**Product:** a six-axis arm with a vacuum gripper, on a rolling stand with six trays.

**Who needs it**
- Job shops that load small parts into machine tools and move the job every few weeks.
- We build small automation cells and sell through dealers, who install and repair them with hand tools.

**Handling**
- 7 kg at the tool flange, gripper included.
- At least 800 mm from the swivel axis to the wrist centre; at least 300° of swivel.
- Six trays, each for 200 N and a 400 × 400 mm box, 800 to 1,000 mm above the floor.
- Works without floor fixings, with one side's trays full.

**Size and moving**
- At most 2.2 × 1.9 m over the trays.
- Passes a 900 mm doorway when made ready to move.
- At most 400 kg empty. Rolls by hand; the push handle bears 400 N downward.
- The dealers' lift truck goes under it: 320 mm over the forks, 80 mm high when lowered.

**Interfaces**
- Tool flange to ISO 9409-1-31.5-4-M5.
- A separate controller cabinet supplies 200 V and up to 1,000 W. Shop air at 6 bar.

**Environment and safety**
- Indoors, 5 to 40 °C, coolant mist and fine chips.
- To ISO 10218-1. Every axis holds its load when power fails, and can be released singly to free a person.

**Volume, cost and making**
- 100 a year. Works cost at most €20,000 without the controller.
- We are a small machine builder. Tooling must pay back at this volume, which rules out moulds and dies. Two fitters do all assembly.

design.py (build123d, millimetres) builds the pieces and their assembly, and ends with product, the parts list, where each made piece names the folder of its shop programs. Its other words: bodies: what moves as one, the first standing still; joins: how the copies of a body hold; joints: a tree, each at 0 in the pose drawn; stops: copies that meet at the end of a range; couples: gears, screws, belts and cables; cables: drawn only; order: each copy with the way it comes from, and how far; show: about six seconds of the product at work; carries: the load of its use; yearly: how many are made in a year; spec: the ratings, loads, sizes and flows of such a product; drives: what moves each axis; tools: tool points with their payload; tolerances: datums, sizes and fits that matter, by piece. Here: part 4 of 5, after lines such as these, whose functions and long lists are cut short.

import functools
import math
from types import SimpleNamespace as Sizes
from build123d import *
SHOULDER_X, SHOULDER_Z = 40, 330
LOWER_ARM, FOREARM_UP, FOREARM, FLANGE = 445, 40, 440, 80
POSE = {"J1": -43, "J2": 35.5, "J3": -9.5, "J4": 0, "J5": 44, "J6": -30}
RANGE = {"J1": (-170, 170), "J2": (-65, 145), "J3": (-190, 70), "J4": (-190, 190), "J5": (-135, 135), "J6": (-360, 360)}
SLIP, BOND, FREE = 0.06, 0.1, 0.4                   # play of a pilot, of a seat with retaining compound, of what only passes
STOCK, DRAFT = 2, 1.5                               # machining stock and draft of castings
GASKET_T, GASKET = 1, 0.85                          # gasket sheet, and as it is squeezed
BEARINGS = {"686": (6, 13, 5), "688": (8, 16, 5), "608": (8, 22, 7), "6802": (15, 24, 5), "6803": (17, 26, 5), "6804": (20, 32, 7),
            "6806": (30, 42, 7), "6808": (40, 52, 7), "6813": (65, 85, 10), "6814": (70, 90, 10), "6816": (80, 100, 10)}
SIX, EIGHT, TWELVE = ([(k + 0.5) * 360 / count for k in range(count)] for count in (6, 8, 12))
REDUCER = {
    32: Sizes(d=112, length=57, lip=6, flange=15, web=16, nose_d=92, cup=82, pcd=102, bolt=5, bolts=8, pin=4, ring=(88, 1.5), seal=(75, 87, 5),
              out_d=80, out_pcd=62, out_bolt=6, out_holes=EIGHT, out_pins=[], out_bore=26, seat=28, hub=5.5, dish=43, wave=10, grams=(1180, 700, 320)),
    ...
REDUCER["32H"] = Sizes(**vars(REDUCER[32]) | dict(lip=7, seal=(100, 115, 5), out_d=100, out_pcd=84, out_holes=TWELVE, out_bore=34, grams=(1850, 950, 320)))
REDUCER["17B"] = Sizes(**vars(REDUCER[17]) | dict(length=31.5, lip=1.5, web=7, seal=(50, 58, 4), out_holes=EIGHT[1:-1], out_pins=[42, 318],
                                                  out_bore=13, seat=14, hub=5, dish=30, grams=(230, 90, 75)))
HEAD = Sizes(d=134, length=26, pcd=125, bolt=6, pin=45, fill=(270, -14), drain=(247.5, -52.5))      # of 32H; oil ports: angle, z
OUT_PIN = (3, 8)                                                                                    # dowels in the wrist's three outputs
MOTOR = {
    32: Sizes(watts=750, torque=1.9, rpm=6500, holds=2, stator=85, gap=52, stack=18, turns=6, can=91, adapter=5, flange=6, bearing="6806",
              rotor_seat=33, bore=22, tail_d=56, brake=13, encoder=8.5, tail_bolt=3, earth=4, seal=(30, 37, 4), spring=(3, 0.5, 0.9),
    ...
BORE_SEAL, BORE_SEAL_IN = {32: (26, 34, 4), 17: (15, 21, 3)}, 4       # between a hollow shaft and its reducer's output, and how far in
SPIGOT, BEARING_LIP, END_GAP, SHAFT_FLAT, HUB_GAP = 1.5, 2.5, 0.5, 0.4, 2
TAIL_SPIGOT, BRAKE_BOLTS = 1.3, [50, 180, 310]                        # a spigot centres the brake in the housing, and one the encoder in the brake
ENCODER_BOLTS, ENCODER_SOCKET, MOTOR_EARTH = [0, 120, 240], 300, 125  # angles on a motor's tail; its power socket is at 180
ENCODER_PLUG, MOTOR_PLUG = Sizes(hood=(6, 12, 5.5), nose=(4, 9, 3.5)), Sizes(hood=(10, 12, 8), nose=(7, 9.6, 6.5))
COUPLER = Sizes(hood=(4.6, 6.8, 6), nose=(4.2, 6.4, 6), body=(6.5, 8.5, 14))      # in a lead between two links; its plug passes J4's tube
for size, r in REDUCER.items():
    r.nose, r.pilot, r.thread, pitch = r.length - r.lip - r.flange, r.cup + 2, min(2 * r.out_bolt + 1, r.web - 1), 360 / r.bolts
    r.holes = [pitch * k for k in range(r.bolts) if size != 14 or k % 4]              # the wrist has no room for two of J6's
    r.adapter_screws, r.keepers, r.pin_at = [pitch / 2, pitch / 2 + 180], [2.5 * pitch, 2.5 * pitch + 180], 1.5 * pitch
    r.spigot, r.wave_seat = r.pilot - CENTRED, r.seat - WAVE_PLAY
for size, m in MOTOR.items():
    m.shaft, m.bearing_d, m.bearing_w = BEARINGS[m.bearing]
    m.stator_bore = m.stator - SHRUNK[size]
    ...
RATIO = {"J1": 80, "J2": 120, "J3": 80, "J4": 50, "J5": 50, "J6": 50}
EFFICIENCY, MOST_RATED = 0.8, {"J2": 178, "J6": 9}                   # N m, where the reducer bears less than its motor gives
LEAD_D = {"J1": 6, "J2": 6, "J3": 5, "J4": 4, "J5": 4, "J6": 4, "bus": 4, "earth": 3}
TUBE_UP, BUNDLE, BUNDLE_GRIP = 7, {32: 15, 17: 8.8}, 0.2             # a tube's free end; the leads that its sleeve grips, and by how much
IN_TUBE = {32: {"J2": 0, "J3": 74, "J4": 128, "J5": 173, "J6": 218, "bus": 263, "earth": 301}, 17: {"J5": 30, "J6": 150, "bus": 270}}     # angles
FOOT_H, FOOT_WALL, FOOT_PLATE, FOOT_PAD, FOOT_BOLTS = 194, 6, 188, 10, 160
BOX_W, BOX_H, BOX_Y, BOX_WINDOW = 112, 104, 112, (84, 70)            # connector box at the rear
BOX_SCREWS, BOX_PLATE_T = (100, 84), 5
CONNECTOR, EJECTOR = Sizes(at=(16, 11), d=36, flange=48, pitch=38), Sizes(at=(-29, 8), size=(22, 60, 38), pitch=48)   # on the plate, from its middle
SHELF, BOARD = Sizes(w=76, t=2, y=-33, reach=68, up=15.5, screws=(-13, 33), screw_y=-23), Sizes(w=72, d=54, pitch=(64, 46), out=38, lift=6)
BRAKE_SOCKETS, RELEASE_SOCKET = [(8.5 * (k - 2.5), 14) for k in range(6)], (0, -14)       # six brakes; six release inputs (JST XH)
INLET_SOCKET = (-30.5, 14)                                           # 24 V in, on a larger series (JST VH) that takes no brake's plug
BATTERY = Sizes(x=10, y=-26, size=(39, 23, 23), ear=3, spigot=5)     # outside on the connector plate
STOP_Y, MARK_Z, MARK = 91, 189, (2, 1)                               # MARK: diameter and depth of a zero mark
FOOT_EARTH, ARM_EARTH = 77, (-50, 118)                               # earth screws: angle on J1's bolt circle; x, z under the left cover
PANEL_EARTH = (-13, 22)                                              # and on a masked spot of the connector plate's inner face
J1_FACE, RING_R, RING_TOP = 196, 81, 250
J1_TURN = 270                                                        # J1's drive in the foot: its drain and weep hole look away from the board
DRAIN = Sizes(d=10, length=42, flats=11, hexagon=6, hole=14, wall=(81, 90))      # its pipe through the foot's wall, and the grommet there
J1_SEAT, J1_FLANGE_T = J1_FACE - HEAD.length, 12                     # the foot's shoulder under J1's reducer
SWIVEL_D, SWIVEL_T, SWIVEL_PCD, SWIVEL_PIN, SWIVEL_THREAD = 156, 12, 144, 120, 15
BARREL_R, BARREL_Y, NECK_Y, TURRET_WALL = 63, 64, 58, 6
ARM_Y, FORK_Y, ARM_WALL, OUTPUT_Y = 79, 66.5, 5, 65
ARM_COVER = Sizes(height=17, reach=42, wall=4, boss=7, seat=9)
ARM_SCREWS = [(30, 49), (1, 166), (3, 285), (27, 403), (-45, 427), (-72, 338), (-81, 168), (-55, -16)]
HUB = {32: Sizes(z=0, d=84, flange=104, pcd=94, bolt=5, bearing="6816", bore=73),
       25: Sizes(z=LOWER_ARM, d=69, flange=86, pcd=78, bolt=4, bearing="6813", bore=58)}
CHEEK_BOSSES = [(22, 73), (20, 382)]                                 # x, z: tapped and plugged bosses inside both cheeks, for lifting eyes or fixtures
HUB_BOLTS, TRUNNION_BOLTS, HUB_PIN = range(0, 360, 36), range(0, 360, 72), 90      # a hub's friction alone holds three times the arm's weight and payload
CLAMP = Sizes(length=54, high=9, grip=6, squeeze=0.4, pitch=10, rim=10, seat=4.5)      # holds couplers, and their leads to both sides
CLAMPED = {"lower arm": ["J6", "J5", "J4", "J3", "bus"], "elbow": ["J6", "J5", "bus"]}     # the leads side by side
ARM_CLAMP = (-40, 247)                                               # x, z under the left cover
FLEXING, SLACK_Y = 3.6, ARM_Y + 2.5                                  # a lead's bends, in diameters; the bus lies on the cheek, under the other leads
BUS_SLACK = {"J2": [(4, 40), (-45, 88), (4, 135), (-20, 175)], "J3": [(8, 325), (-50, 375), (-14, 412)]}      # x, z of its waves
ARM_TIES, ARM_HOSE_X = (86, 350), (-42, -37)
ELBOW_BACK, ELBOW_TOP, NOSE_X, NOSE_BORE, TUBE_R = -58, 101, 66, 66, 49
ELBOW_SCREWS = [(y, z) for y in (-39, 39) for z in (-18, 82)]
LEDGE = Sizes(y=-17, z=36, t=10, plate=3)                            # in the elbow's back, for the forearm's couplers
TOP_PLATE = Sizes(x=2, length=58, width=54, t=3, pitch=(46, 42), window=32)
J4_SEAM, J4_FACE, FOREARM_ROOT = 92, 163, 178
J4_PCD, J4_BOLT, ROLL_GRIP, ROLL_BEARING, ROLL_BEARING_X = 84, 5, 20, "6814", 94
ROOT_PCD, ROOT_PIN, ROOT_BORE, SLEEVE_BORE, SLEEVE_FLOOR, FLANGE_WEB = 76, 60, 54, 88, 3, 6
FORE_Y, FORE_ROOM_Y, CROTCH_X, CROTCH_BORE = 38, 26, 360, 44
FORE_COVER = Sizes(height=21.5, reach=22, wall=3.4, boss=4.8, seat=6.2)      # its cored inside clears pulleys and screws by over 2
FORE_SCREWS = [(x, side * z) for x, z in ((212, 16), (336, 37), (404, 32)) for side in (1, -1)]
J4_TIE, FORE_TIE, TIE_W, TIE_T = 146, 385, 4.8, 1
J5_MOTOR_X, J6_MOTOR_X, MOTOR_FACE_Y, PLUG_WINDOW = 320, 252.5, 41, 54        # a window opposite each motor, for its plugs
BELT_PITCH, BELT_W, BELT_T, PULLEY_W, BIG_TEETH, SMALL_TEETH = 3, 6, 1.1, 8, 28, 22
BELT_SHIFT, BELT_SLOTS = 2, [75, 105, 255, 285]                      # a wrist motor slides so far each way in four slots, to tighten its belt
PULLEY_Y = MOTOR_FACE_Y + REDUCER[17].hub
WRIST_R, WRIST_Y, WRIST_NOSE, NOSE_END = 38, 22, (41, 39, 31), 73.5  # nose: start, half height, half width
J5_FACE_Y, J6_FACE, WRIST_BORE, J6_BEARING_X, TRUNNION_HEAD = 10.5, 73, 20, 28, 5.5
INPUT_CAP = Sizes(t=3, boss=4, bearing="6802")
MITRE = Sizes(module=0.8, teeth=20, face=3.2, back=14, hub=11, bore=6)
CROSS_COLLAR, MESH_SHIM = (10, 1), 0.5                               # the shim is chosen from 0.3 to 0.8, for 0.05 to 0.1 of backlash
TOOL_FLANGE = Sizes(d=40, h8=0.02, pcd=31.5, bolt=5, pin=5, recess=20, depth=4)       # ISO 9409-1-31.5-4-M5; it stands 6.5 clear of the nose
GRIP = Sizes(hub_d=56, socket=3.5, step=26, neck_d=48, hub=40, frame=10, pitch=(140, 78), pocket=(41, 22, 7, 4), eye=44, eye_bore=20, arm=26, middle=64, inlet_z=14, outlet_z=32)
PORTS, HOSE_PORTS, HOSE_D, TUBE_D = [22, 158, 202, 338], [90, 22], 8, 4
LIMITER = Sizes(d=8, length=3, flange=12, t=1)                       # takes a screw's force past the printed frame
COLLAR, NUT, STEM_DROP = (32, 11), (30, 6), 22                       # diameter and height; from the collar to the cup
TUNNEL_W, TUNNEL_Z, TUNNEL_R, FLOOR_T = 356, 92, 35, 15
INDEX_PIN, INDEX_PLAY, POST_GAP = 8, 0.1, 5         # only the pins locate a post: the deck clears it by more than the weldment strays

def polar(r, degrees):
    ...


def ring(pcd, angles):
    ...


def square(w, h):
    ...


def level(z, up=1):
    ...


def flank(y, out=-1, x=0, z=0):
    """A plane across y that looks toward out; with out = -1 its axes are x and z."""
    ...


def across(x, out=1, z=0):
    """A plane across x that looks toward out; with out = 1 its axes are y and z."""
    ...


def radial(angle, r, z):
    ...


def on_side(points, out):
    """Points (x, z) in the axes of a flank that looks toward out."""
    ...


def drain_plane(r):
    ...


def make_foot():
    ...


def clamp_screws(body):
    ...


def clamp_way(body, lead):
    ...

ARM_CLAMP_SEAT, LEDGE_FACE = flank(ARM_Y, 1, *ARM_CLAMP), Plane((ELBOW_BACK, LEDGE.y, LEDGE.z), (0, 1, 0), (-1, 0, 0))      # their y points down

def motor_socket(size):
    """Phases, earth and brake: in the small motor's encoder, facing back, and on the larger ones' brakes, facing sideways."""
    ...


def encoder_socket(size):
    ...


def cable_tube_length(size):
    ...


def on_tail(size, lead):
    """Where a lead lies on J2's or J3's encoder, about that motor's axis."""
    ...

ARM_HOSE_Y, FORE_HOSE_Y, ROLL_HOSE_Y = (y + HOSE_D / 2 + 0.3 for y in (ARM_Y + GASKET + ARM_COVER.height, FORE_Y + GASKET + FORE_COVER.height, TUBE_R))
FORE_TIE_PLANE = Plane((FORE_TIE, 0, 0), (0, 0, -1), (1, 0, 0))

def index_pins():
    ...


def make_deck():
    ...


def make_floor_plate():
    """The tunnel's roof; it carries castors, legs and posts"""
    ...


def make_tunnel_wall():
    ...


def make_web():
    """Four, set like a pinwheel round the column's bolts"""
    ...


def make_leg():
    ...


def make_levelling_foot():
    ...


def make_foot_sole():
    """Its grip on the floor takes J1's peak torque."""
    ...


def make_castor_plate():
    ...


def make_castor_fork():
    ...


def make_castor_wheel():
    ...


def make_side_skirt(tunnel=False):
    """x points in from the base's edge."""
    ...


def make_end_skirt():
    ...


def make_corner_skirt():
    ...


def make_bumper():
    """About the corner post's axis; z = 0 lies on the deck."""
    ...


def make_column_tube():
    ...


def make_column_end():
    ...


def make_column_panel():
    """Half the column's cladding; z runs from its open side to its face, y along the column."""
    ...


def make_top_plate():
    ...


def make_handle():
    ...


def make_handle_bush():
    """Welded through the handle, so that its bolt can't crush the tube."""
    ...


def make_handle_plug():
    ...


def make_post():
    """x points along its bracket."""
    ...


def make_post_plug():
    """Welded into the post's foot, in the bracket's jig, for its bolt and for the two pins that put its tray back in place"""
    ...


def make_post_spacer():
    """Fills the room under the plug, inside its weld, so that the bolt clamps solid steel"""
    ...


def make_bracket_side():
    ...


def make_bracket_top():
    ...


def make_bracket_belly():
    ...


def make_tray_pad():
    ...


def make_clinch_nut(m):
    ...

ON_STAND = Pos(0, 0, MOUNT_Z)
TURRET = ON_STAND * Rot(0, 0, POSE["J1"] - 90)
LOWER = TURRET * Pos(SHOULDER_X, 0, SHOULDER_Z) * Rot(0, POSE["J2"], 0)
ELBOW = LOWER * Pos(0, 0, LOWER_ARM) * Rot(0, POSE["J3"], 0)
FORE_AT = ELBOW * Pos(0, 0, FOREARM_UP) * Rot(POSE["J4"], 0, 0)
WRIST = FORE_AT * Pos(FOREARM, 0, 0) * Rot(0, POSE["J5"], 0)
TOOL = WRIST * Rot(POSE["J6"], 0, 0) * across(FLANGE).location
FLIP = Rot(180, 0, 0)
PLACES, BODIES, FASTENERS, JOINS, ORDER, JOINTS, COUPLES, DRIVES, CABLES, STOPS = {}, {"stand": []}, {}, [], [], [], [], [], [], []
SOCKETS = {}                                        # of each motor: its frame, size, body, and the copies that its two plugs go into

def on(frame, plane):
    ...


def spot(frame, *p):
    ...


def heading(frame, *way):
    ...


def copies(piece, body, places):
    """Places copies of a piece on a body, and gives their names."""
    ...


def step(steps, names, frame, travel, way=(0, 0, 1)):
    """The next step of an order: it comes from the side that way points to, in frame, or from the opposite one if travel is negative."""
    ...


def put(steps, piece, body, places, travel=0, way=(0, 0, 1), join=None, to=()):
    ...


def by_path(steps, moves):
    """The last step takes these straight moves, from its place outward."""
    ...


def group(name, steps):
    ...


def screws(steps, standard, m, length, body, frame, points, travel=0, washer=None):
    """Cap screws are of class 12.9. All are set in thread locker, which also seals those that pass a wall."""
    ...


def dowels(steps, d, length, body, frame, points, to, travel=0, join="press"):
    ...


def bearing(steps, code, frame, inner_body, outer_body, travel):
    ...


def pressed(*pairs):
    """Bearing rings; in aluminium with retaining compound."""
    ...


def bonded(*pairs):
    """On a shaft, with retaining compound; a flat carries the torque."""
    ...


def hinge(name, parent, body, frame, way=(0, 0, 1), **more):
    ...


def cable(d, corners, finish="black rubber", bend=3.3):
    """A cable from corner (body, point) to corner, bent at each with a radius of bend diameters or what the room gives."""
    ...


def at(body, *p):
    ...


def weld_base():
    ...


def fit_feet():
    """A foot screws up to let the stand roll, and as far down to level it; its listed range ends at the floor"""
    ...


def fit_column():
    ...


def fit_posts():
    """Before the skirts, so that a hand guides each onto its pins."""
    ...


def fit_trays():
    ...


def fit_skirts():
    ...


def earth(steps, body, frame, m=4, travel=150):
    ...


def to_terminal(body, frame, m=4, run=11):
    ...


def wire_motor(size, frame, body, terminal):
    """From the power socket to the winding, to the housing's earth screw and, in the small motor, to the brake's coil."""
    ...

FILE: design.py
def build_motor(joint, size, frame, body, hollow=False, sealed=True):
    """A servo motor, which is changed as one unit; frame lies on its adapter's front face. Gives its steps, shaft, stator and rotor."""
    r, m, spins, inner, steps = REDUCER[size], MOTOR[size], f"{joint} rotor", [], []
    shaft = put(inner, f"Rotor shaft {size}" + "H" * hollow, spins, frame)
    rotor = put(inner, f"Rotor {size}", spins, frame, -70, join="glue", to=[shaft])
    rear = bearing(inner, m.bearing, frame * Pos(0, 0, m.floor - m.bearing_w), spins, body, -40)
    front = bearing(inner, m.bearing, frame * Pos(0, 0, -m.bearing_w), spins, body, 70)
    housing = put(steps, f"Motor housing {size}", body, frame)
    stator = put(steps, f"Stator {size}", body, frame, 50, join="press", to=[housing])
    put(steps, f"Wave spring {size}", body, frame * Pos(0, 0, m.floor - m.bearing_w - m.spring_room / 2), 55)
    step(steps, group(f"{joint} spindle", inner), frame, 80)
    adapter = put(steps, f"Motor adapter {size}", body, frame, 70)
    screws(steps, "ISO4762", m.tail_bolt, 6 if size > 17 else 5, body, frame * Pos(0, 0, -m.sunk), ring(r.pcd, r.adapter_screws))
    if sealed:
        put(steps, f"Shaft seal {m.seal[0]}", body, frame * Pos(0, 0, r.hub - END_GAP) * FLIP, -60, join="press", to=[adapter])
    terminal = frame * Rot(0, 0, MOTOR_EARTH) * Pos(m.earth_r, 0, m.back) * Rot(0, 0, 97) * FLIP
    earth(steps, body, terminal, m.earth, 40)
    units = []
    for fixed, turning, back, angles, length in (("Brake", "Brake disc", m.back - m.brake, BRAKE_BOLTS, 16 if size > 17 else 12),
                                                 ("Encoder", "Code disc", m.end, ENCODER_BOLTS, 10 if size > 17 else 8)):
        units.append(copies(f"{fixed} {size}", body, frame) + copies(f"{turning} {size}", spins, frame))
        step(steps, units[-1], frame, -30)
        screws(steps, "ISO4762", m.tail_bolt, length, body, on(frame, level(back + m.sunk, -1)), ring(m.tail_pcd, angles))
    (brake, _), (encoder, _) = units
    put(steps, f"{'Guide bush' if hollow else 'Encoder cap'} {size}", body, frame, -10, join="press", to=[encoder])
    pressed((rear[0], shaft), (front[0], shaft), (front[1], adapter))
    bonded(*((disc_name, shaft) for _, disc_name in units))
    SOCKETS[joint] = Sizes(frame=frame, body=body, power=frame * motor_socket(size), signal=frame * encoder_socket(size),
                           power_in=brake if size > 17 else encoder, signal_in=encoder)
    wire_motor(size, frame, body, terminal)
    hinge(spins, body, spins, frame * Pos(0, 0, -m.bearing_w / 2))
    return steps, shaft, stator, rotor


def plug_in(steps, joint, plugs=("Motor plug", "Encoder plug")):
    """Once the motor is in its link: J2's and J3's through the support bearing's bore, J4's through the elbow's back.

    A latch holds each plug besides
    """
    s = SOCKETS[joint]
    over_j3 = [heading(ELBOW, *p) for p in ((-20.5, 0, 0), (0, 0, 18), (-126, 0, 0))]
    beside_tail = [heading(s.frame, *p) for p in ((0, -6.8, 0), (2.45, 0, 0), (0, 0, -45))]
    ways = {"Motor plug": (s.power, s.power_in, {"J2": beside_tail, "J3": beside_tail, "J4": over_j3}),
            "Encoder plug": (s.signal, s.signal_in, {"J4": over_j3})}
    for piece in plugs:
        place, socket_in, onward = ways[piece]
        put(steps, piece, s.body, place, -10, join="press", to=[socket_in])
        if joint in onward:
            by_path(steps, onward[joint])


def fit_reducer(steps, joint, size, frame, turned, body, output_body, input_body, travel):
    """frame and turned lie on the output face: the housing's, and the output's.

    The output turns against the wave generator. J2's drive faces against its axis; J3's does too, but rides on the link that it moves.
    """
    r, name = REDUCER[size], f"{size} i{RATIO[joint]}"
    parts = copies(f"Reducer housing {name}", body, frame) + copies(f"Reducer output {name}", output_body, turned) + copies(f"Wave generator {name}", input_body, frame)
    step(steps, parts, frame, travel)
    if r.out_pins:                                      # the dowel for the slot is bonded in, as a press would load the output's bearing
        dowels(steps, *OUT_PIN, output_body, turned * Pos(0, 0, -OUT_PIN[1] / 2), ring(r.out_pcd, r.out_pins[1:]), parts[1], join="glue")
    COUPLES.append({"follows": input_body, "drive": joint, "ratio": RATIO[joint] * (1 if joint == "J2" else -1),
                    "between": [parts[2], parts[1]], "unit": True})
    return parts


def o_ring(steps, size, frame, body, travel):
    r = REDUCER[size]
    return put(steps, f"O-ring {str(size)[:2]}", body, frame * Pos(0, 0, 0.39 * r.ring[1] - r.length), travel)


def drive(joint, stator, rotor, size, ratio, speed, peak, **more):
    DRIVES.append({"joint": joint, "by": [stator, rotor], "rated": MOST_RATED.get(joint, round(EFFICIENCY * ratio * MOTOR[size].torque, 1)),
                   "peak": peak, "speed": speed, "brake": True, **more})


def build_drive(joint, size, frame, turned, body, output_body, speed, peak):
    """A motor with its reducer, screwed together and sealed on the bench. Gives its steps."""
    r, motor, hollow = REDUCER[size], 32 if size == "32H" else size, joint in ("J1", "J4")
    steps, shaft, stator, rotor = build_motor(joint, motor, frame * Pos(0, 0, -r.length), body, hollow)
    o_ring(steps, size, frame, body, 65)
    housing, output, wave = fit_reducer(steps, joint, size, frame, turned, body, output_body, f"{joint} rotor", 65)
    bonded((wave, shaft))
    if size == "32H":
        screws(steps, "ISO4762", r.bolt, 20, body, on(frame, level(-MOTOR[motor].seat, -1)), ring(r.pcd, r.holes), 80)
    else:
        screws(steps, "ISO4762", r.bolt, {32: 25, 25: 20, 17: 14}[size], body, frame * Pos(0, 0, -r.lip - r.nose), ring(r.pcd, r.keepers), 60)
    put(steps, f"Lip seal {size}", body, frame * Pos(0, 0, -r.lip), 15, join="press", to=[housing])
    if hollow:
        shaft_d, _, width = BORE_SEAL[motor]
        put(steps, f"Shaft seal {shaft_d}", output_body, turned * Pos(0, 0, -BORE_SEAL_IN - width), 15, join="press", to=[output])
    drive(joint, stator, rotor, motor, RATIO[joint], speed, peak)
    return steps


def fit_drive(steps, joint, size, frame, turned, body, output_body, link, speed, peak):
    """A drive goes into a link's bore, where a dowel clocks it, and is bolted."""
    r, m = REDUCER[size], MOTOR[size]
    dowels(steps, r.pin, 8, body, frame * Pos(0, 0, -m.seat - 4), ring(r.pcd, [r.pin_at]), link, 80)
    unit = build_drive(joint, size, frame, turned, body, output_body, speed, peak)
    step(steps, group(f"{joint} drive", unit), frame, r.length - m.end + 15)
    screws(steps, "ISO4762", r.bolt, {32: 40, 25: 35, 17: 22}[size], body, frame * Pos(0, 0, -r.lip - r.nose), ring(r.pcd, r.holes), 90)


def output_screws(steps, size, length, body, frame, travel=0):
    """The faces between them get flange sealant, which is left out"""
    r = REDUCER[size]
    screws(steps, "ISO4762", r.out_bolt, length, body, frame, ring(r.out_pcd, r.out_holes), travel)


PANEL = ON_STAND * Plane((0, BOX_Y + GASKET, BOX_H / 2), (-1, 0, 0), (0, 1, 0)).location
PANEL_FACE = PANEL * Pos(0, 0, BOX_PLATE_T)
SOCKET_AT, EJECTOR_AT = (PANEL_FACE * Pos(*unit.at, GASKET) for unit in (CONNECTOR, EJECTOR))
FOOT_TERMINAL = ON_STAND * Rot(0, 0, FOOT_EARTH) * Pos(HEAD.pcd / 2, 0, J1_SEAT - J1_FLANGE_T - STOCK) * Rot(0, 0, 92) * FLIP
ARM_TERMINAL = on(LOWER, flank(ARM_Y, 1, *ARM_EARTH)) * Rot(0, 0, 90)
PANEL_TERMINAL = PANEL * Pos(*PANEL_EARTH) * Rot(0, 0, -90) * FLIP
CLAMP_AT = {"lower arm": on(LOWER, ARM_CLAMP_SEAT), "elbow": on(ELBOW, LEDGE_FACE) * Pos(0, 0, LEDGE.plate)}
SHELF_AT = ON_STAND * Pos(0, BOX_Y + GASKET, BOX_H / 2) * Rot(0, 0, -90)
BOARD_AT = SHELF_AT * Pos(BOARD.out, 0, SHELF.y + SHELF.t + BOARD.lift) * Rot(0, 0, -90)
SQUEEZE = Pos(0, 0, (GASKET - GASKET_T) / 2)


def build_swivel():
    """J1's drive with the turret on it: the turret's ring of screws goes in from below, round the reducer's head."""
    r, top, frame = REDUCER["32H"], TURRET * Pos(0, 0, J1_FACE + SWIVEL_T), ON_STAND * Pos(0, 0, J1_FACE) * Rot(0, 0, J1_TURN)
    steps = build_drive("J1", "32H", frame, TURRET * Pos(0, 0, J1_FACE), "stand", "turret", 375, 300)
    screws(steps, "ISO4026", 6, 5, "stand", on(frame, radial(HEAD.fill[0], HEAD.d / 2 - 0.5, HEAD.fill[1])), [(0, 0)])
    plate_steps = []
    plate = put(plate_steps, "Swivel plate", "turret", TURRET * Pos(0, 0, J1_FACE))
    tube_into(plate_steps, 32, "turret", top, plate)
    dowels(plate_steps, 6, 16, "turret", top * Pos(0, 0, -8), ring(SWIVEL_PCD, [SWIVEL_PIN]), plate)
    step(steps, group("swivel plate", plate_steps), top, 135)
    output_screws(steps, "32H", 16, "turret", top * Pos(0, 0, -r.out_bolt - 0.5))
    put(steps, "Turret", "turret", TURRET, 30)
    screws(steps, "ISO4762", 5, 20, "turret", on(TURRET, level(J1_FACE + 5.5, -1)), ring(SWIVEL_PCD, TWELVE), 150)
    return group("swivel", steps)


def fit_foot():
    """J1's drive is bolted and plugged in, and the harness threaded, through the open sole, with the connector panel hanging on its leads.

    The sole is bedded in flange sealant, which is left out
    """
    steps = []
    foot = put(steps, "Foot", "stand", ON_STAND)
    earth(steps, "stand", FOOT_TERMINAL, travel=170)
    for plane in (flank(-RING_R + 8, -1, 0, MARK_Z), across(RING_R - 8, 1, MARK_Z)):
        dowels(steps, 6, 12, "stand", on(ON_STAND, plane), [(0, 0)], foot)
    dowels(steps, REDUCER[32].pin, 8, "stand", ON_STAND * Pos(0, 0, J1_SEAT - 4), ring(HEAD.pcd, [HEAD.pin + J1_TURN]), foot, 40)
    step(steps, build_swivel(), ON_STAND, 140)
    screws(steps, "ISO4762", HEAD.bolt, 25, "stand", on(ON_STAND, level(J1_SEAT - J1_FLANGE_T, -1)), ring(HEAD.pcd, EIGHT), 170)
    put(steps, "Drain grommet", "stand", on(ON_STAND, drain_plane(DRAIN.wall[1])), 15, join="press", to=[foot])
    drain = on(ON_STAND, drain_plane((REDUCER[32].d - FREE) / 2))
    put(steps, "Drain pipe", "stand", drain, 50)
    screws(steps, "ISO4026", 6, 5, "stand", drain, [(0, 0, DRAIN.length)])
    plug_in(steps, "J1")
    put(steps, "Connector gasket", "stand", PANEL * Pos(0, 0, -GASKET) * SQUEEZE, 20)
    step(steps, build_panel(), PANEL, 80)
    screws(steps, "ISO4762", 4, 12, "stand", PANEL_FACE, square(*BOX_SCREWS), 55)
    put(steps, "Stop pin", "stand", ON_STAND * Pos(0, STOP_Y, 0), 70, join="glue", to=[foot])
    step(ORDER, group("foot", steps), ON_STAND, 20)
    screws(ORDER, "ISO4762", 10, 20, "stand", ON_STAND * Pos(0, 0, FOOT_PAD), square(FOOT_BOLTS, FOOT_BOLTS), 220)


def build_panel():
    """The plate has an earth wire and screw of its own; serrated washers bond the connector's shell and the ejector to it through their screws."""
    shelf_steps, steps = [], []
    shelf = put(shelf_steps, "Board shelf", "stand", SHELF_AT)
    put(shelf_steps, "Standoff", "stand", [BOARD_AT * Pos(*p, -BOARD.lift - SHELF.t) for p in square(*BOARD.pitch)], -15, join="press", to=[shelf])
    put(shelf_steps, "Clinch nut 3", "stand", [PANEL * Pos(x, SHELF.screw_y, -SHELF.t) * FLIP for x in SHELF.screws], 8, join="press", to=[shelf])
    put(shelf_steps, "Brake board", "stand", BOARD_AT, 30)
    screws(shelf_steps, "ISO7380", 3, 6, "stand", BOARD_AT * Pos(0, 0, 1.6), square(*BOARD.pitch))
    put(steps, "Connector plate", "stand", PANEL)
    earth(steps, "stand", PANEL_TERMINAL, travel=20)
    step(steps, group("board", shelf_steps), PANEL, -20)
    put(steps, "Battery box", "stand", PANEL_FACE, 15)
    screws(steps, "ISO7380", 3, 12, "stand", PANEL_FACE * Pos(0, 0, BATTERY.ear), [(x, SHELF.screw_y) for x in SHELF.screws], 40)
    for piece, gasket_piece, place in (("Base connector", "Socket gasket", SOCKET_AT), ("Vacuum ejector", "Ejector gasket", EJECTOR_AT)):
        put(steps, gasket_piece, "stand", place * Pos(0, 0, -GASKET) * SQUEEZE, 10)
        put(steps, piece, "stand", place, 25)
    screws(steps, "ISO7380", 3, 10, "stand", SOCKET_AT * Pos(0, 0, 3), square(CONNECTOR.pitch, CONNECTOR.pitch), 30, "Serrated washer M3")
    screws(steps, "ISO7380", 3, 10, "stand", EJECTOR_AT * Pos(0, 0, 4), [(0, side * EJECTOR.pitch / 2) for side in (-1, 1)], 50, "Serrated washer M3")
    return group("connector panel", steps)


def tube_into(steps, size, body, top, holder):
    """Bonded in a jig that holds it true to the pilot, clear of the rotor's bore."""
    tube = put(steps, f"Cable tube {size}", body, top * Pos(0, 0, TUBE_UP - cable_tube_length(size)), -30, join="glue", to=[holder])
    put(steps, f"Harness sleeve {size}", body, top, 20, join="press", to=[tube])


def fit_barrel(steps, joint, size, frame, turned, body, output_body, link, speed, peak):
    """The drive and the support bearing of J2 or J3; frame and turned lie on the axis, mid-link."""
    fit_drive(steps, joint, size, on(frame, flank(-OUTPUT_Y)), on(turned, flank(-OUTPUT_Y)), body, output_body, link, speed, peak)
    put(steps, f"Dust seal {size}", body, on(frame, flank(REDUCER[size].lip - OUTPUT_Y)), 15, join="press", to=[link])      # over the bolts' dry room
    plug_in(steps, joint, ["Motor plug"])
    code = HUB[size].bearing
    pressed((bearing(steps, code, on(frame, flank(BARREL_Y - BEARINGS[code][2], 1)), "lower arm", body, 20)[1], link))


def fit_hubs(joint, size):
    """The leads lay coiled inside while the fork slid on. They are drawn out through its cheek and tied, and the trunnion goes on over their couplers."""
    hub, r, motor = HUB[size], REDUCER[size], SOCKETS[joint]
    far, near = on(LOWER, flank(-OUTPUT_Y, -1, 0, hub.z)), on(LOWER, flank(BARREL_Y, 1, 0, hub.z))
    drive_hub = put(ORDER, f"Drive hub {size}", "lower arm", far, 25)
    dowels(ORDER, 4, 12, "lower arm", far * Pos(0, 0, ARM_Y - OUTPUT_Y - 12), ring(hub.pcd, [HUB_PIN]), drive_hub)
    output_screws(ORDER, size, 16, "lower arm", far * Pos(0, 0, ARM_Y - OUTPUT_Y - r.out_bolt - 0.5))
    screws(ORDER, "ISO4762", hub.bolt, 12, "lower arm", far * Pos(0, 0, ARM_Y - OUTPUT_Y), ring(hub.pcd, HUB_BOLTS))
    screws(ORDER, "ISO4026", 6, 5, "lower arm", far * Pos(0, 0, ARM_Y - OUTPUT_Y), [(0, 0)])
    plug_in(ORDER, joint, ["Encoder plug"])
    tie = copies(f"Tail tie {size}", motor.body, motor.frame * Pos(0, 0, MOTOR[size].end + TIE_W / 2 + 0.2))
    ORDER.append({"put": tie, "in_place": "tied"})
    JOINS.append([tie[0], motor.signal_in, "tie"])
    put(ORDER, f"Trunnion {size}", "lower arm", near, 30)
    screws(ORDER, "ISO4762", hub.bolt, 12, "lower arm", near * Pos(0, 0, ARM_Y - BARREL_Y), ring(hub.pcd, TRUNNION_BOLTS))


def fit_shoulder():
    fit_barrel(ORDER, "J2", 32, TURRET * Pos(SHOULDER_X, 0, SHOULDER_Z), LOWER, "turret", "lower arm", "Turret-1", 315, 380)
    steps = []
    put(steps, "Lower arm", "lower arm", LOWER)
    for out in (-1, 1):
        screws(steps, "ISO4026", 6, 5, "lower arm", on(LOWER, flank(out * (FORK_Y - 3), -out)), on_side(CHEEK_BOSSES, -out))
    earth(steps, "lower arm", ARM_TERMINAL)
    step(ORDER, group("lower arm", steps), LOWER, 150)
    fit_hubs("J2", 32)


def fit_cover(steps, cover, gasket_piece, body, seat, m, length, height, points, gasket_at=None, standard="ISO4762"):
    put(steps, gasket_piece, body, (gasket_at or seat) * SQUEEZE, 20, tuple(heading((gasket_at or seat).inverse() * seat, 0, 0, 1)))
    put(steps, cover, body, seat * Pos(0, 0, GASKET), 25)
    screws(steps, standard, m, length, body, seat * Pos(0, 0, GASKET + height), points, length + 45)


def fit_elbow():
    steps, nose = [], on(ELBOW, across(NOSE_X, 1, FOREARM_UP))
    elbow = put(steps, "Elbow", "elbow", ELBOW)
    fit_barrel(steps, "J3", 25, ELBOW, LOWER * Pos(0, 0, LOWER_ARM), "elbow", "lower arm", elbow, 410, 170)
    housing = put(steps, "Roll housing", "elbow", nose, 20)
    screws(steps, "ISO4762", J4_BOLT, 30, "elbow", nose * Pos(0, 0, ROLL_GRIP), ring(J4_PCD, SIX), 110)
    pressed((bearing(steps, ROLL_BEARING, nose * Pos(0, 0, ROLL_BEARING_X - NOSE_X), "elbow", "forearm", 75)[0], housing))
    fit_drive(steps, "J4", 17, on(ELBOW, across(J4_FACE, 1, FOREARM_UP)) * Rot(0, 0, 180), on(FORE_AT, across(J4_FACE)), "elbow", "forearm",
              housing, 550, 40)
    plug_in(steps, "J4")
    step(ORDER, group("elbow", steps), LOWER, 170)
    fit_hubs("J3", 25)


def fit_wrist_unit():
    """The wrist with J6's input shaft, reducer and tool flange, and with J5's seal and dowel."""
    r, r5, axis, inner, steps = REDUCER[14], REDUCER["17B"], on(WRIST, across(0)), [], []
    shaft = put(inner, "Flange shaft", "J6 input", axis)
    rear = bearing(inner, "608", axis * Pos(0, 0, J6_BEARING_X), "J6 input", "wrist", -35)
    gear = put(inner, "Mitre gear", "J6 input", axis, -20, join="glue", to=[shaft])
    wrist = put(steps, "Wrist", "wrist", WRIST)
    dowels(steps, *OUT_PIN, "wrist", on(WRIST, flank(OUT_PIN[1] / 2 - J5_FACE_Y)), ring(r5.out_pcd, r5.out_pins[1:]), wrist, 20)
    put(steps, "Lip seal 17B", "wrist", on(WRIST, flank(r5.seal[2] - WRIST_Y)), 10, join="press", to=[wrist])
    screws(steps, "ISO4026", 6, 5, "wrist", on(WRIST, across(0.5 - WRIST_R, -1)), [(0, 0)])
    step(steps, group("J6 input shaft", inner), axis, 80)
    face, turned = axis * Pos(0, 0, J6_FACE), TOOL * Pos(0, 0, J6_FACE - FLANGE)
    o_ring(steps, 14, face, "wrist", 40)
    _, _, wave = fit_reducer(steps, "J6", 14, face, turned, "wrist", "tool", "J6 input", 40)
    front = bearing(steps, "686", face * Pos(0, 0, -r.web), "J6 input", "tool", 20)
    screws(steps, "ISO4762", r.bolt, 12, "wrist", face * Pos(0, 0, -r.lip - r.nose), ring(r.pcd, r.holes), 45)
    put(steps, "Lip seal 14", "wrist", axis * Pos(0, 0, NOSE_END - r.seal[2]), 15, join="press", to=[wrist])
    pinned = []
    flange = put(pinned, "Tool flange", "tool", turned)
    dowels(pinned, *OUT_PIN, "tool", turned * Pos(0, 0, -OUT_PIN[1] / 2), ring(r.out_pcd, r.out_pins[:1]), flange, -15)
    dowels(pinned, TOOL_FLANGE.pin, 12, "tool", TOOL * Pos(0, 0, -6), ring(TOOL_FLANGE.pcd, [180]), flange)
    step(steps, group("tool flange", pinned), turned, 15)
    output_screws(steps, 14, 8, "tool", TOOL * Pos(0, 0, -4.1))
    pressed((rear[0], shaft), (rear[1], wrist))
    bonded((wave, shaft), (front[0], shaft))
    hinge("J6 input", "wrist", "J6 input", axis * Pos(0, 0, J6_BEARING_X + 3))
    step(ORDER, group("wrist", steps), axis, 150)
    return gear


def fit_bend_reducer():
    r, c, spindle, steps = REDUCER["17B"], INPUT_CAP, [], []
    face, rear = on(FORE_AT, flank(-J5_FACE_Y, 1, FOREARM)), on(FORE_AT, flank(-J5_FACE_Y - r.length, -1, FOREARM))
    shaft = put(spindle, "Bend shaft", "J5 input", rear)
    inner = bearing(spindle, "686", face * Pos(0, 0, -r.web), "J5 input", "wrist", 20)
    outer = bearing(spindle, c.bearing, rear * Pos(0, 0, -c.boss), "J5 input", "forearm", 20)
    _, output, wave = fit_reducer(steps, "J5", "17B", face, on(WRIST, flank(-J5_FACE_Y, 1)), "forearm", "wrist", "J5 input", 0)
    step(steps, group("J5 input shaft", spindle), rear, 35)
    o_ring(steps, "17B", face, "forearm", -20)
    cap = put(steps, "Input cap", "forearm", rear, 20)
    pulley = put(steps, "Pulley 28", "J5 input", on(FORE_AT, flank(-PULLEY_Y, -1, FOREARM)), 15, join="glue", to=[shaft])
    pressed((inner[0], shaft), (inner[1], output), (outer[0], shaft), (outer[1], cap))
    bonded((wave, shaft))
    hinge("J5 input", "forearm", "J5 input", rear, (0, 0, -1))
    step(ORDER, group("J5 reducer", steps), rear, 40)
    screws(ORDER, "ISO4762", r.bolt, 20, "forearm", rear * Pos(0, 0, c.t), ring(r.pcd, r.holes))
    return pulley


def fit_cross_shaft(forearm, other_gear):
    axis, spindle, steps, width = on(WRIST, flank(0, 1)), [], [], BEARINGS["688"][2]
    clocked = axis * Rot(0, 0, 180 / MITRE.teeth)
    support = bearing(ORDER, "6808", axis * Pos(0, 0, FORE_Y - BEARINGS["6808"][2]), "wrist", "forearm", 20)
    shaft = put(spindle, "Cross shaft", "J6 cross", clocked)
    thrust = bearing(spindle, "688", axis * Pos(0, 0, MITRE.back + CROSS_COLLAR[1]), "J6 cross", "wrist", 45)
    trunnion = put(steps, "Wrist trunnion", "wrist", axis)
    step(steps, group("J6 cross spindle", spindle), axis, -45)
    outer = bearing(steps, "688", axis * Pos(0, 0, PULLEY_Y - 1 - width), "J6 cross", "wrist", 20)
    gear = put(steps, "Mitre gear", "J6 cross", clocked, -15, join="glue", to=[shaft])
    pulley = put(steps, "Pulley 22", "J6 cross", clocked * Pos(0, 0, PULLEY_Y), 15, join="glue", to=[shaft])
    put(steps, "Mesh shim", "wrist", axis * Pos(0, 0, WRIST_Y), -20)
    pressed((support[1], forearm), (thrust[0], shaft), (thrust[1], trunnion), (outer[1], trunnion))
    bonded((outer[0], shaft))
    hinge("J6 cross", "wrist", "J6 cross", axis * Pos(0, 0, MITRE.back + 3))
    COUPLES.append({"follows": "J6 cross", "drive": "J6 input", "ratio": -1, "between": [gear, other_gear]})
    step(ORDER, group("J6 cross shaft", steps), axis, 45)
    output_screws(ORDER, "17B", 55, "wrist", axis * Pos(0, 0, PULLEY_Y - 1 - TRUNNION_HEAD), 75)
    return pulley

def fit_forearm():
    r, steps, output = REDUCER[17], [], on(FORE_AT, across(J4_FACE))
    flange = put(steps, "Forearm flange", "forearm", output)
    tube_into(steps, 17, "forearm", output * Pos(0, 0, FLANGE_WEB), flange)
    dowels(steps, *OUT_PIN, "forearm", output * Pos(0, 0, -OUT_PIN[1] / 2), ring(r.out_pcd, r.out_pins[:1]), flange, -15)
    dowels(steps, 4, 16, "forearm", output * Pos(0, 0, FOREARM_ROOT - SLEEVE_FLOOR - J4_FACE - 6), ring(ROOT_PCD, [ROOT_PIN]), flange)
    put(steps, "Forearm sleeve", "forearm", on(FORE_AT, across(FOREARM_ROOT)), 100)
    forearm = put(steps, "Forearm", "forearm", FORE_AT, 20, (1, 0, 0))
    screws(steps, "ISO4762", 4, 20, "forearm", on(output, level(4.5, -1)), ring(ROOT_PCD, SIX), 100)
    step(ORDER, group("forearm", steps), output, 105)
    output_screws(ORDER, 17, 14, "forearm", output * Pos(0, 0, FLANGE_WEB), 330)
    put(ORDER, "Crotch plug", "forearm", on(FORE_AT, across(CROTCH_X)), 15, join="press", to=[forearm])
    gear = fit_wrist_unit()
    driven = {"J5": (fit_bend_reducer(), "J5 input"), "J6": (fit_cross_shaft(forearm, gear), "J6 cross")}
    for joint, x, out, teeth, speed, peak, more in (("J5", J5_MOTOR_X, -1, BIG_TEETH, 550, 44, {}),
                                                    ("J6", J6_MOTOR_X, 1, SMALL_TEETH, 1000, 23, {"with": "J5"})):
        face = on(FORE_AT, flank(out * MOTOR_FACE_Y, out, x))
        unit, shaft, stator, rotor = build_motor(joint, 17, face, "forearm", sealed=False)
        pulley = put(unit, "Motor pulley", f"{joint} rotor", face * Pos(0, 0, r.hub), 15, join="glue", to=[shaft])
        step(ORDER, group(f"{joint} motor", unit), face, 75)
        screws(ORDER, "ISO4762", 3, 14, "forearm", face, ring(r.pcd, BELT_SLOTS), washer="Washer M3")
        plug_in(ORDER, joint)
        belt = copies(f"{joint} belt", "forearm", on(FORE_AT, flank(out * (PULLEY_Y + (PULLEY_W - BELT_W) / 2), out)))
        ORDER.append({"put": belt, "in_place": "wound"})              # an endless belt, slipped on from the side
        COUPLES.append({"follows": f"{joint} rotor", "drive": driven[joint][1], "between": [pulley, driven[joint][0]], "belt": belt[0]})
        drive(joint, stator, rotor, 17, RATIO[joint] * teeth / BIG_TEETH, speed, peak, **more)


def coupler_at(body, lead):
    """On the socket's mouth; z runs into the socket, which is on the lead from the foot."""
    return CLAMP_AT[body] * Plane((clamp_way(body, lead), (COUPLER.hood[2] - COUPLER.body[2]) / 2, COUPLER.body[0] / 2), (0, 0, 1), (0, 1, 0)).location


def fit_couplers():
    """The harness parts under the lower arm's left cover and under the elbow's. A code peg gives each pair a key of its own"""
    put(ORDER, "Coupler plate", "elbow", on(ELBOW, LEDGE_FACE), 20)
    for body, length in (("lower arm", 10), ("elbow", 14)):
        for lead in CLAMPED[body]:
            socket_half = put(ORDER, "Coupler socket", body, coupler_at(body, lead), 15, (1, 0, 0))
            put(ORDER, "Coupler plug", body, coupler_at(body, lead), -10, join="press", to=[socket_half])
        put(ORDER, f"{body.capitalize()} clamp", body, CLAMP_AT[body], 20)
        screws(ORDER, "ISO4762", 4, length, body, CLAMP_AT[body] * Pos(0, 0, CLAMP.seat), clamp_screws(body))


def fit_covers():
    fit_cover(ORDER, "Elbow cover", "Elbow gasket", "elbow", on(ELBOW, across(ELBOW_BACK, -1)), 4, 16, ARM_COVER.seat, ELBOW_SCREWS)
    fit_cover(ORDER, "Valve plate", "Valve plate gasket", "elbow", ELBOW * Pos(TOP_PLATE.x, 0, ELBOW_TOP), 3, 12, TOP_PLATE.t,
              square(*TOP_PLATE.pitch), standard="ISO7380")
    for out, cover in ((-1, "Lower arm cover right"), (1, "Lower arm cover left")):
        fit_cover(ORDER, cover, "Lower arm gasket", "lower arm", on(LOWER, flank(out * ARM_Y, out)), 4, 16, ARM_COVER.seat, on_side(ARM_SCREWS, out),
                  on(LOWER, flank(out * ARM_Y + GASKET * (out > 0))))
        fit_cover(ORDER, "Forearm cover", "Forearm gasket", "forearm", on(FORE_AT, flank(out * FORE_Y, out)), 3, 12, FORE_COVER.seat, FORE_SCREWS)


def fit_gripper():
    g, steps, frame_steps = GRIP, [], []
    hub = put(steps, "Gripper hub", "tool", TOOL)
    screws(steps, "ISO4026", 6, 5, "tool", TOOL * Pos(0, 0, g.hub - 0.2), [(0, 0)])
    for angles, z, d, piece in ((HOSE_PORTS, g.inlet_z, g.hub_d, "Hose fitting"), (PORTS, g.outlet_z, g.neck_d, "Tube fitting")):
        for angle in angles:
            put(steps, piece, "tool", on(TOOL, radial(angle, d / 2, z)), 15)
    step(ORDER, group("gripper hub", steps), TOOL, 20)
    frame = put(frame_steps, "Gripper frame", "tool", TOOL * Pos(0, 0, g.hub))
    put(frame_steps, "Limiter", "tool", [TOOL * Pos(*p, g.hub) for p in ring(TOOL_FLANGE.pcd, [45, 135, 225, 315])], 15, join="press", to=[frame])
    eyes = [TOOL * Pos(*p, g.hub) for p in square(*g.pitch)]
    put(frame_steps, "Stem collar", "tool", [eye * Pos(0, 0, g.frame) for eye in eyes], 15)
    put(frame_steps, "Stem", "tool", eyes, 50)
    put(frame_steps, "Stem nut", "tool", [eye * FLIP for eye in eyes], 30)
    cups = copies("Cup", "tool", [eye * Pos(0, 0, g.frame + COLLAR[1] + STEM_DROP) for eye in eyes])
    step(frame_steps, cups, TOOL, 15)
    JOINS.extend([cup, cup.replace("Cup", "Stem"), "press"] for cup in cups)
    step(ORDER, group("gripper frame", frame_steps), TOOL, 40)
    screws(ORDER, "ISO4762", TOOL_FLANGE.bolt, 50, "tool", TOOL * Pos(0, 0, g.hub + LIMITER.length + LIMITER.t),
           ring(TOOL_FLANGE.pcd, [45, 135, 225, 315]), 110)


def fit_ties():
    for piece, body, place, held in (("Lower tie", "lower arm", LOWER * Pos(0, 0, ARM_TIES[0]), "Lower arm cover left-1"),
                                     ("Upper tie", "lower arm", LOWER * Pos(0, 0, ARM_TIES[1]), "Lower arm cover left-1"),
                                     ("Roll tie", "forearm", on(FORE_AT * Pos(J4_TIE - FORE_TIE, 0, 0), FORE_TIE_PLANE), "Forearm sleeve-1"),
                                     ("Forearm tie", "forearm", on(FORE_AT, FORE_TIE_PLANE), "Forearm cover-2")):
        tie = copies(piece, body, place)
        ORDER.append({"put": tie, "in_place": "tied"})
        JOINS.append([tie[0], held, "tie"])


# ================================================================ cables and hoses
# Rails, all from the controller through the base connector:
#   200 V three-phase from six servo amplifiers: J1 and J2 4.4 A (13 A peak), J3 2.5 A (7.5), J4 to J6 1 A (3), each with its earth core.
#   24 V, 2 A through the stop circuit's two contactors to the brake board; from its fuse and six switches to the brakes (J1, J2 0.35 A; J3 0.3 A;
#   J4 to J6 0.2 A). A Zener clamp lets each close in 20 ms.
#   Six release inputs, 24 V, 1 mA: an amplifier raises its own once its motor holds the load, and drops it before it lets go. With the drives
#   off, a hand-held release box on the base connector frees one axis at a time.
#   The stop button gives a category 1 stop: the amplifiers brake along the path, the brakes close, then the contactors open. Without mains,
#   the amplifiers' relays short the windings through resistors, and the brakes close too.
#   24 V, 0.15 A to the ejector's valves and vacuum switch; a stop leaves it on, so that the cups keep their part.
#   5 V, 0.9 A and a serial pair to the six encoders, on one screened bus; 3.6 V, 0.09 mA from the battery box keeps their turn counts for
#   two and a half years without mains.
#   Earth, 1.5 mm2, to a screw of its own in the connector plate, the foot and the lower arm. Each motor's earth core goes on to a screw in its
#   housing, which is bolted bare to a machined seat in foot, turret, elbow or forearm. The stand has it from the foot's bolts.
# A motor's lead is six loose FEP cores in a braided sleeve, which bear twisting: three phases and earth (0.5, 0.34 and 0.2 mm2 in the 6, 5 and
# 4 mm leads) and two for the brake (0.14 mm2). The bus has five of 0.2 mm2.
# The harness has three parts, each crimped and tested on the bench: from the base connector to the lower arm's couplers, from there to the elbow's,
# and from there to the wrist motors. J2's plugs and the coupler sockets pass J1's tube one by one, and the coupler plugs J4's.
# A loop in the foot takes J1's twist and one in the elbow J4's; ties on the motors' tails and the lower arm's clamp bound J2's and J3's.
# The bus, whose plugs stand off the axes, has a wave of slack on the lower arm's cheek at either joint.
# Every lead in the foot has a loop that lets the connector panel come out by 100.
def lay_leads():
    inside, (clamp_x, clamp_z), loop_z = SOCKET_AT * Pos(0, 0, -16), ARM_CLAMP, 40

    def motor(joint, *p):
        return SOCKETS[joint].body, spot(SOCKETS[joint].frame, *p)

    def into_plug(joint, run, way="rear"):
        s, (w, h, d) = SOCKETS[joint], MOTOR_PLUG.hood
        return [(s.body, spot(s.power, *((0, 0, -d - out) if way == "rear" else (0, way * (h / 2 + out), -d / 2)))) for out in (run, 0)]

    def bus_plug(joint, side, run, rear=False):
        s, (w, h, d) = SOCKETS[joint], ENCODER_PLUG.hood
        return [(s.body, spot(s.signal, *((0, 3 * side, -d - out) if rear else (0, side * (h / 2 + out), -d / 2)))) for out in (run, 0)]

    def in_tube(size, lead):
        return polar((BUNDLE[size] - LEAD_D[lead]) / 2, IN_TUBE[size][lead])

    def from_connector(x, y):
        return [("stand", spot(inside, x, y, 0)), ("stand", spot(inside, x, y, -24))]

    def through_j1(lead):
        x, y = in_tube(32, lead)
        return [*(at("stand", *p, loop_z + y) for p in ((x - 52, 30), (x - 52, x - 46), (x, x - 46), (x, y))), ("turret", spot(ON_STAND, x, y, 246))]

    def along_tail(joint, size, lead):
        """From the room round a motor in to its tail."""
        m, (x, y) = MOTOR[size], on_tail(size, lead)
        return [motor(joint, x, y + math.copysign(out, y), m.back - 2.7) for out in (36, 0)], (x, y, m.end)

    def through_j2(lead):
        inward, (x, y, z) = along_tail("J2", 32, lead)
        return [*inward, motor("J2", x, y, z - 14)]

    def into_coupler(body, lead, side, run):
        """Under the clamp's end to the socket (side 1) or the plug (-1)."""
        low, middle, end = (LEAD_D[lead] - CLAMP.squeeze) / 2, COUPLER.body[0] / 2, (COUPLER.body[2] + COUPLER.hood[2]) / 2
        return [(body, spot(CLAMP_AT[body], clamp_way(body, lead), side * y, z))
                for y, z in ((CLAMP.length / 2 + run, low), (CLAMP.length / 2 - CLAMP.grip - 3, low), (end + 2.5, middle), (end, middle))]

    def from_j2(lead):
        x = clamp_way("lower arm", lead)
        return [at("lower arm", x / 2, ARM_Y + 8, 8), at("lower arm", clamp_x + x, ARM_Y + 8, clamp_z - 77), *into_coupler("lower arm", lead, 1, 16)]

    def to_j3(lead):
        x = clamp_way("lower arm", lead)
        return into_coupler("lower arm", lead, -1, 16)[::-1] + [at("lower arm", clamp_x + x, ARM_Y + 8, clamp_z + 77),
                                                                at("lower arm", 12 if lead == "J3" else 0.6 * x, ARM_Y + 8, LOWER_ARM)]

    def slack(joint):
        return [at("lower arm", x, SLACK_Y, z) for x, z in BUS_SLACK[joint]]

    def out_of_j3(lead):
        inward, (x, y, z) = along_tail("J3", 25, lead)
        return [motor("J3", x, y, z - 9), inward[1]]

    def to_elbow_coupler(lead):
        """Over J3's motor, and in a loop under the elbow's cover."""
        y = clamp_way("elbow", lead)
        return [at("elbow", -44, 33, 62 + 0.7 * y), at("elbow", -90, 18 + y, 38 + y / 2), at("elbow", -88, LEDGE.y + y + 14, -6), *into_coupler("elbow", lead, 1, 15)]

    def through_j4(lead):
        y, z = in_tube(17, lead)
        return into_coupler("elbow", lead, -1, 15)[::-1] + [at("elbow", 42 + z, y, 80), at("elbow", 42 + z, y, FOREARM_UP + z), at("forearm", 202, y, z)]

    def start(lead):
        x, y = in_tube(32, lead)
        return from_connector(-1.6 * x, 1.6 * y) + through_j1(lead)

    power = [
        ("J1", from_connector(4, 13) + [at("stand", -70, 36, 100), at("stand", -70, -38, 116), at("stand", -38, -38, 83), *into_plug("J1", 26)]),
        ("J2", start("J2") + [motor("J2", -MOTOR[32].power_r, -54, MOTOR[32].back + 8), *into_plug("J2", 14)]),
        *((lead, start(lead) + through_j2(lead) + from_j2(lead)) for lead in ("J3", "J4", "J5", "J6")),
        ("J3", to_j3("J3") + [motor("J3", *on_tail(25, "J3"), z) for z in (MOTOR[25].end - 9, MOTOR[25].back - 2.7)]
         + [motor("J3", *polar(r, angle), MOTOR[25].back - 4) for r, angle in ((42, -10), (38, -70))] + into_plug("J3", 25)),
        ("J4", to_j3("J4") + out_of_j3("J4") + [at("elbow", 2, 32, 82), at("elbow", 29, 19, 82), *into_plug("J4", 26)]),
        *((lead, to_j3(lead) + out_of_j3(lead) + to_elbow_coupler(lead)) for lead in ("J5", "J6")),
        ("J5", through_j4("J5") + [at("forearm", 226, 16, 31), at("forearm", 275, 14, 31), at("forearm", 301, 16, 30), *into_plug("J5", 5, 1)]),
        ("J6", through_j4("J6") + [at("forearm", 207, -8, -30), at("forearm", 233.5, -16, -30), *into_plug("J6", 5, 1)]),
    ]
    for lead, path in power:
        cable(LEAD_D[lead], path, "orange plastic", FLEXING)
    for path in (from_connector(-9, 8) + [at("stand", 66, 42, 64), at("stand", 66, -42, 64), *bus_plug("J1", -1, 45)],
                 bus_plug("J1", 1, 24)[::-1] + [at("stand", -64, 8, 52)] + through_j1("bus")[1:] + along_tail("J2", 32, "bus")[0]
                 + [motor("J2", *on_tail(32, "bus"), MOTOR[32].end - 20), *bus_plug("J2", 1, 14.5, True)],
                 bus_plug("J2", -1, 17, True)[::-1] + slack("J2") + into_coupler("lower arm", "bus", 1, 16),
                 into_coupler("lower arm", "bus", -1, 16)[::-1] + slack("J3") + bus_plug("J3", 1, 28, True),
                 bus_plug("J3", -1, 14, True)[::-1] + [motor("J3", *on_tail(25, "bus"), MOTOR[25].end - 19.5), *out_of_j3("bus")[1:],
                                                       at("elbow", 8, 31, 68), *bus_plug("J4", 1, 36, True)],
                 bus_plug("J4", -1, 44, True)[::-1] + [at("elbow", -14, 20, 70), *to_elbow_coupler("bus")],
                 through_j4("bus") + [at("forearm", 218, -12, 26), at("forearm", 240, -20, 28), *bus_plug("J6", 1, 6)],
                 bus_plug("J6", -1, 5)[::-1] + [at("forearm", *p) for p in ((286, -17, 2), (286, 12, -26), (308, 20, -28))] + bus_plug("J5", 1, 6)):
        cable(LEAD_D["bus"], path, "grey plastic", FLEXING)
    cable(LEAD_D["earth"], from_connector(-3, 14) + [at("stand", *p) for p in ((62, 40, 80), (62, 40, 110), (0, 60, 112), (-44, 48, 112), (-46, 50, 140))]
          + to_terminal("stand", FOOT_TERMINAL, run=22), "green plastic")
    cable(LEAD_D["earth"], [("stand", spot(inside, -13, -6, z)) for z in (0, -14)] + [("stand", spot(PANEL_TERMINAL, 32, 0, 24))]
          + to_terminal("stand", PANEL_TERMINAL, run=18), "green plastic")
    cable(LEAD_D["earth"], start("earth") + through_j2("earth") + [at("lower arm", -14, ARM_Y + 8, 4), at("lower arm", ARM_EARTH[0], ARM_Y + 8, 68),
                                                                   *to_terminal("lower arm", ARM_TERMINAL)], "green plastic")
    for k, (x, y) in enumerate([INLET_SOCKET, *BRAKE_SOCKETS, RELEASE_SOCKET]):           # the board's sockets to the connector
        end, foot = spot(inside, 2.4 * (k - 3) * (k < 7), -12 if k < 7 else -9, 0), spot(BOARD_AT, x, y, 1.6)
        cable(2 if k < 7 else 3, [("stand", foot), ("stand", Vector(foot.X, foot.Y, end.Z)), *[("stand", end + Vector(0, -12, 0))] * (k < 7),
                                  ("stand", end)], "blue plastic" if k else "red plastic")
    cell = [spot(PANEL, BATTERY.x, SHELF.screw_y + up, -SHELF.t - out) for up, out in ((0, 0), (0, 5), (12, 24), (27, 24))]
    cable(2, [("stand", p) for p in (*cell, spot(inside, BATTERY.x - CONNECTOR.at[0], SHELF.screw_y + 27 - CONNECTOR.at[1], 0))], "red plastic")
    cable(3, [("stand", EJECTOR_AT.position), ("stand", spot(EJECTOR_AT, 0, 0, -42)), ("stand", spot(inside, -13, 7, -26)),
              ("stand", spot(inside, -13, 7, 0))], "grey plastic")


def lay_hoses():
    """Vacuum and blow-off from the ejector to the gripper's hub, and four tubes from there to the stems.

    A loop behind the foot gives J1 its whole range
    The hoses slide in their ties. Within the controller's limits for this gripper, J4 to J6 draw 75 of the elbow loop's spare 100.
    """
    g = GRIP
    for k, angle in enumerate(HOSE_PORTS):
        o = (HOSE_D / 2 + 0.2) * (1 - 2 * k)
        outlet = EJECTOR_AT * Pos(0, EJECTOR.size[1] / 2 - 10, (17, 30)[k])
        port = on(TOOL, radial(angle, g.hub_d / 2, g.inlet_z))
        loop = [at("stand", x, y - 1.5 * o, z) for x, y, z in ((-45, 175, 175), (-85, 215, 105), (-25, 200, 60), (35, 178, 118))]
        path = [("stand", outlet.position), ("stand", spot(outlet, 0, 75, 0)), *loop, at("stand", 80 - o / 2, 133 - o, 150),
                at("stand", 78 - o / 2, 112 - o, 275), at("lower arm", o - 78, 100, -55),
                at("lower arm", ARM_HOSE_X[0] + o - 2, ARM_HOSE_Y, 40), at("lower arm", ARM_HOSE_X[0] + o, ARM_HOSE_Y, 140),
                at("lower arm", o - 54 - 4 * k, ARM_HOSE_Y, 225),
                at("lower arm", ARM_HOSE_X[1] + o, ARM_HOSE_Y, 315), at("lower arm", ARM_HOSE_X[1] + o, ARM_HOSE_Y, 385)]
        path += [[at("elbow", -92, 100, 45), at("elbow", -30, 68, 92), at("elbow", 45, 62, FOREARM_UP + 10)],
                 [at("elbow", -122, 92, 30), at("elbow", -45, 76, 110), at("elbow", 42, 68, FOREARM_UP + 1)]][k]
        path += [at("forearm", 110, ROLL_HOSE_Y, o), at("forearm", 160, ROLL_HOSE_Y, o), at("forearm", 198, FORE_HOSE_Y + 0.5, 4 + o),
                 at("forearm", 300, FORE_HOSE_Y, o - 5), at("forearm", 360, FORE_HOSE_Y, o),
                 at("forearm", 425, FORE_HOSE_Y, o)]
        path += [[at("wrist", 35, 68, 30), ("tool", spot(port, -38, 0, 42)), ("tool", spot(port, 0, 0, 42))],
                 [at("wrist", 38, 68, 2), ("tool", spot(port, 0, 0, 38))]][k]
        cable(HOSE_D, path + [("tool", spot(port, 0, 0, 10))])
    for angle in PORTS:
        port = on(TOOL, radial(angle, g.neck_d / 2, g.outlet_z))
        x, y = (math.copysign(size / 2, c) for size, c in zip(g.pitch, polar(1, angle)))
        cable(TUBE_D, [("tool", spot(port, 0, 0, 10)), ("tool", spot(port, 0, 0, 25)), ("tool", spot(port, -28, 0, 25)),
                       at("tool", x, y, g.outlet_z - 28), at("tool", x, y, g.hub - 19)])


for name, parent, body, frame, way in (("J1", "stand", "turret", TURRET * Pos(0, 0, J1_FACE), (0, 0, 1)),
                                       ("J2", "turret", "lower arm", LOWER, (0, 1, 0)), ("J3", "lower arm", "elbow", ELBOW, (0, 1, 0)),
                                       ("J4", "elbow", "forearm", FORE_AT * Pos(J4_FACE, 0, 0), (1, 0, 0)),
                                       ("J5", "forearm", "wrist", WRIST, (0, 1, 0)), ("J6", "wrist", "tool", TOOL, (0, 0, 1))):
    hinge(name, parent, body, frame, way, range=[limit - POSE[name] for limit in RANGE[name]])
floor_plate = weld_base()
dowels(ORDER, INDEX_PIN, 30, "stand", Pos(0, 0, TUNNEL_Z), index_pins(), floor_plate, -40)
for stage in (fit_feet, fit_column, fit_posts, fit_skirts, fit_foot, fit_shoulder, fit_elbow, fit_forearm, fit_couplers, fit_covers, fit_gripper,
              fit_ties, fit_trays, lay_leads, lay_hoses):
    stage()


def placed(shape, piece):
    return [place * shape for place in PLACES[piece]]


if __name__ == "__main__":
    assembly = Compound(children=[
        *placed(make_floor_plate(), "Floor plate"),  # Floor plate
        *placed(make_leg(), "Leg"),  # Leg
        *placed(make_tunnel_wall(), "Tunnel wall"),  # Tunnel wall
        *placed(make_web(), "Web"),  # Web
        *placed(make_deck(), "Deck"),  # Deck
        *placed(make_corner_skirt(), "Corner skirt"),  # Corner skirt
        *placed(make_levelling_foot(), "Levelling foot"),  # Levelling foot
        *placed(make_foot_sole(), "Foot sole"),  # Foot sole
        *placed(make_castor_plate(), "Castor plate"),  # Castor plate
        *placed(make_castor_fork(), "Castor fork"),  # Castor fork
        *placed(make_castor_wheel(), "Castor wheel"),  # Castor wheel
        *placed(make_column_end(), "Column end"),  # Column end
        *placed(make_column_tube(), "Column tube"),  # Column tube
        *placed(make_column_panel(), "Column panel"),  # Column panel
        *placed(make_top_plate(), "Top plate"),  # Top plate
        *placed(make_handle(), "Handle"),  # Handle
        *placed(make_handle_bush(), "Handle bush"),  # Handle bush
        *placed(make_handle_plug(), "Handle plug"),  # Handle plug
        *placed(make_side_skirt(), "Side skirt"),  # Side skirt
        *placed(make_clinch_nut(5), "Clinch nut 5"),  # Clinch nut 5
        *placed(make_end_skirt(), "End skirt"),  # End skirt
        *placed(make_bumper(), "Corner bumper"),  # Corner bumper
        *placed(make_post_spacer(), "Post spacer"),  # Post spacer
        *placed(make_post(), "Post"),  # Post
        *placed(make_post_plug(), "Post plug"),  # Post plug
        *placed(make_bracket_side(), "Bracket side"),  # Bracket side
        *placed(make_bracket_belly(), "Bracket belly"),  # Bracket belly
        *placed(make_bracket_top(), "Bracket top"),  # Bracket top
        *placed(make_tray_pad(), "Tray pad"),  # Tray pad
        *placed(make_foot(), "Foot"),  # Foot
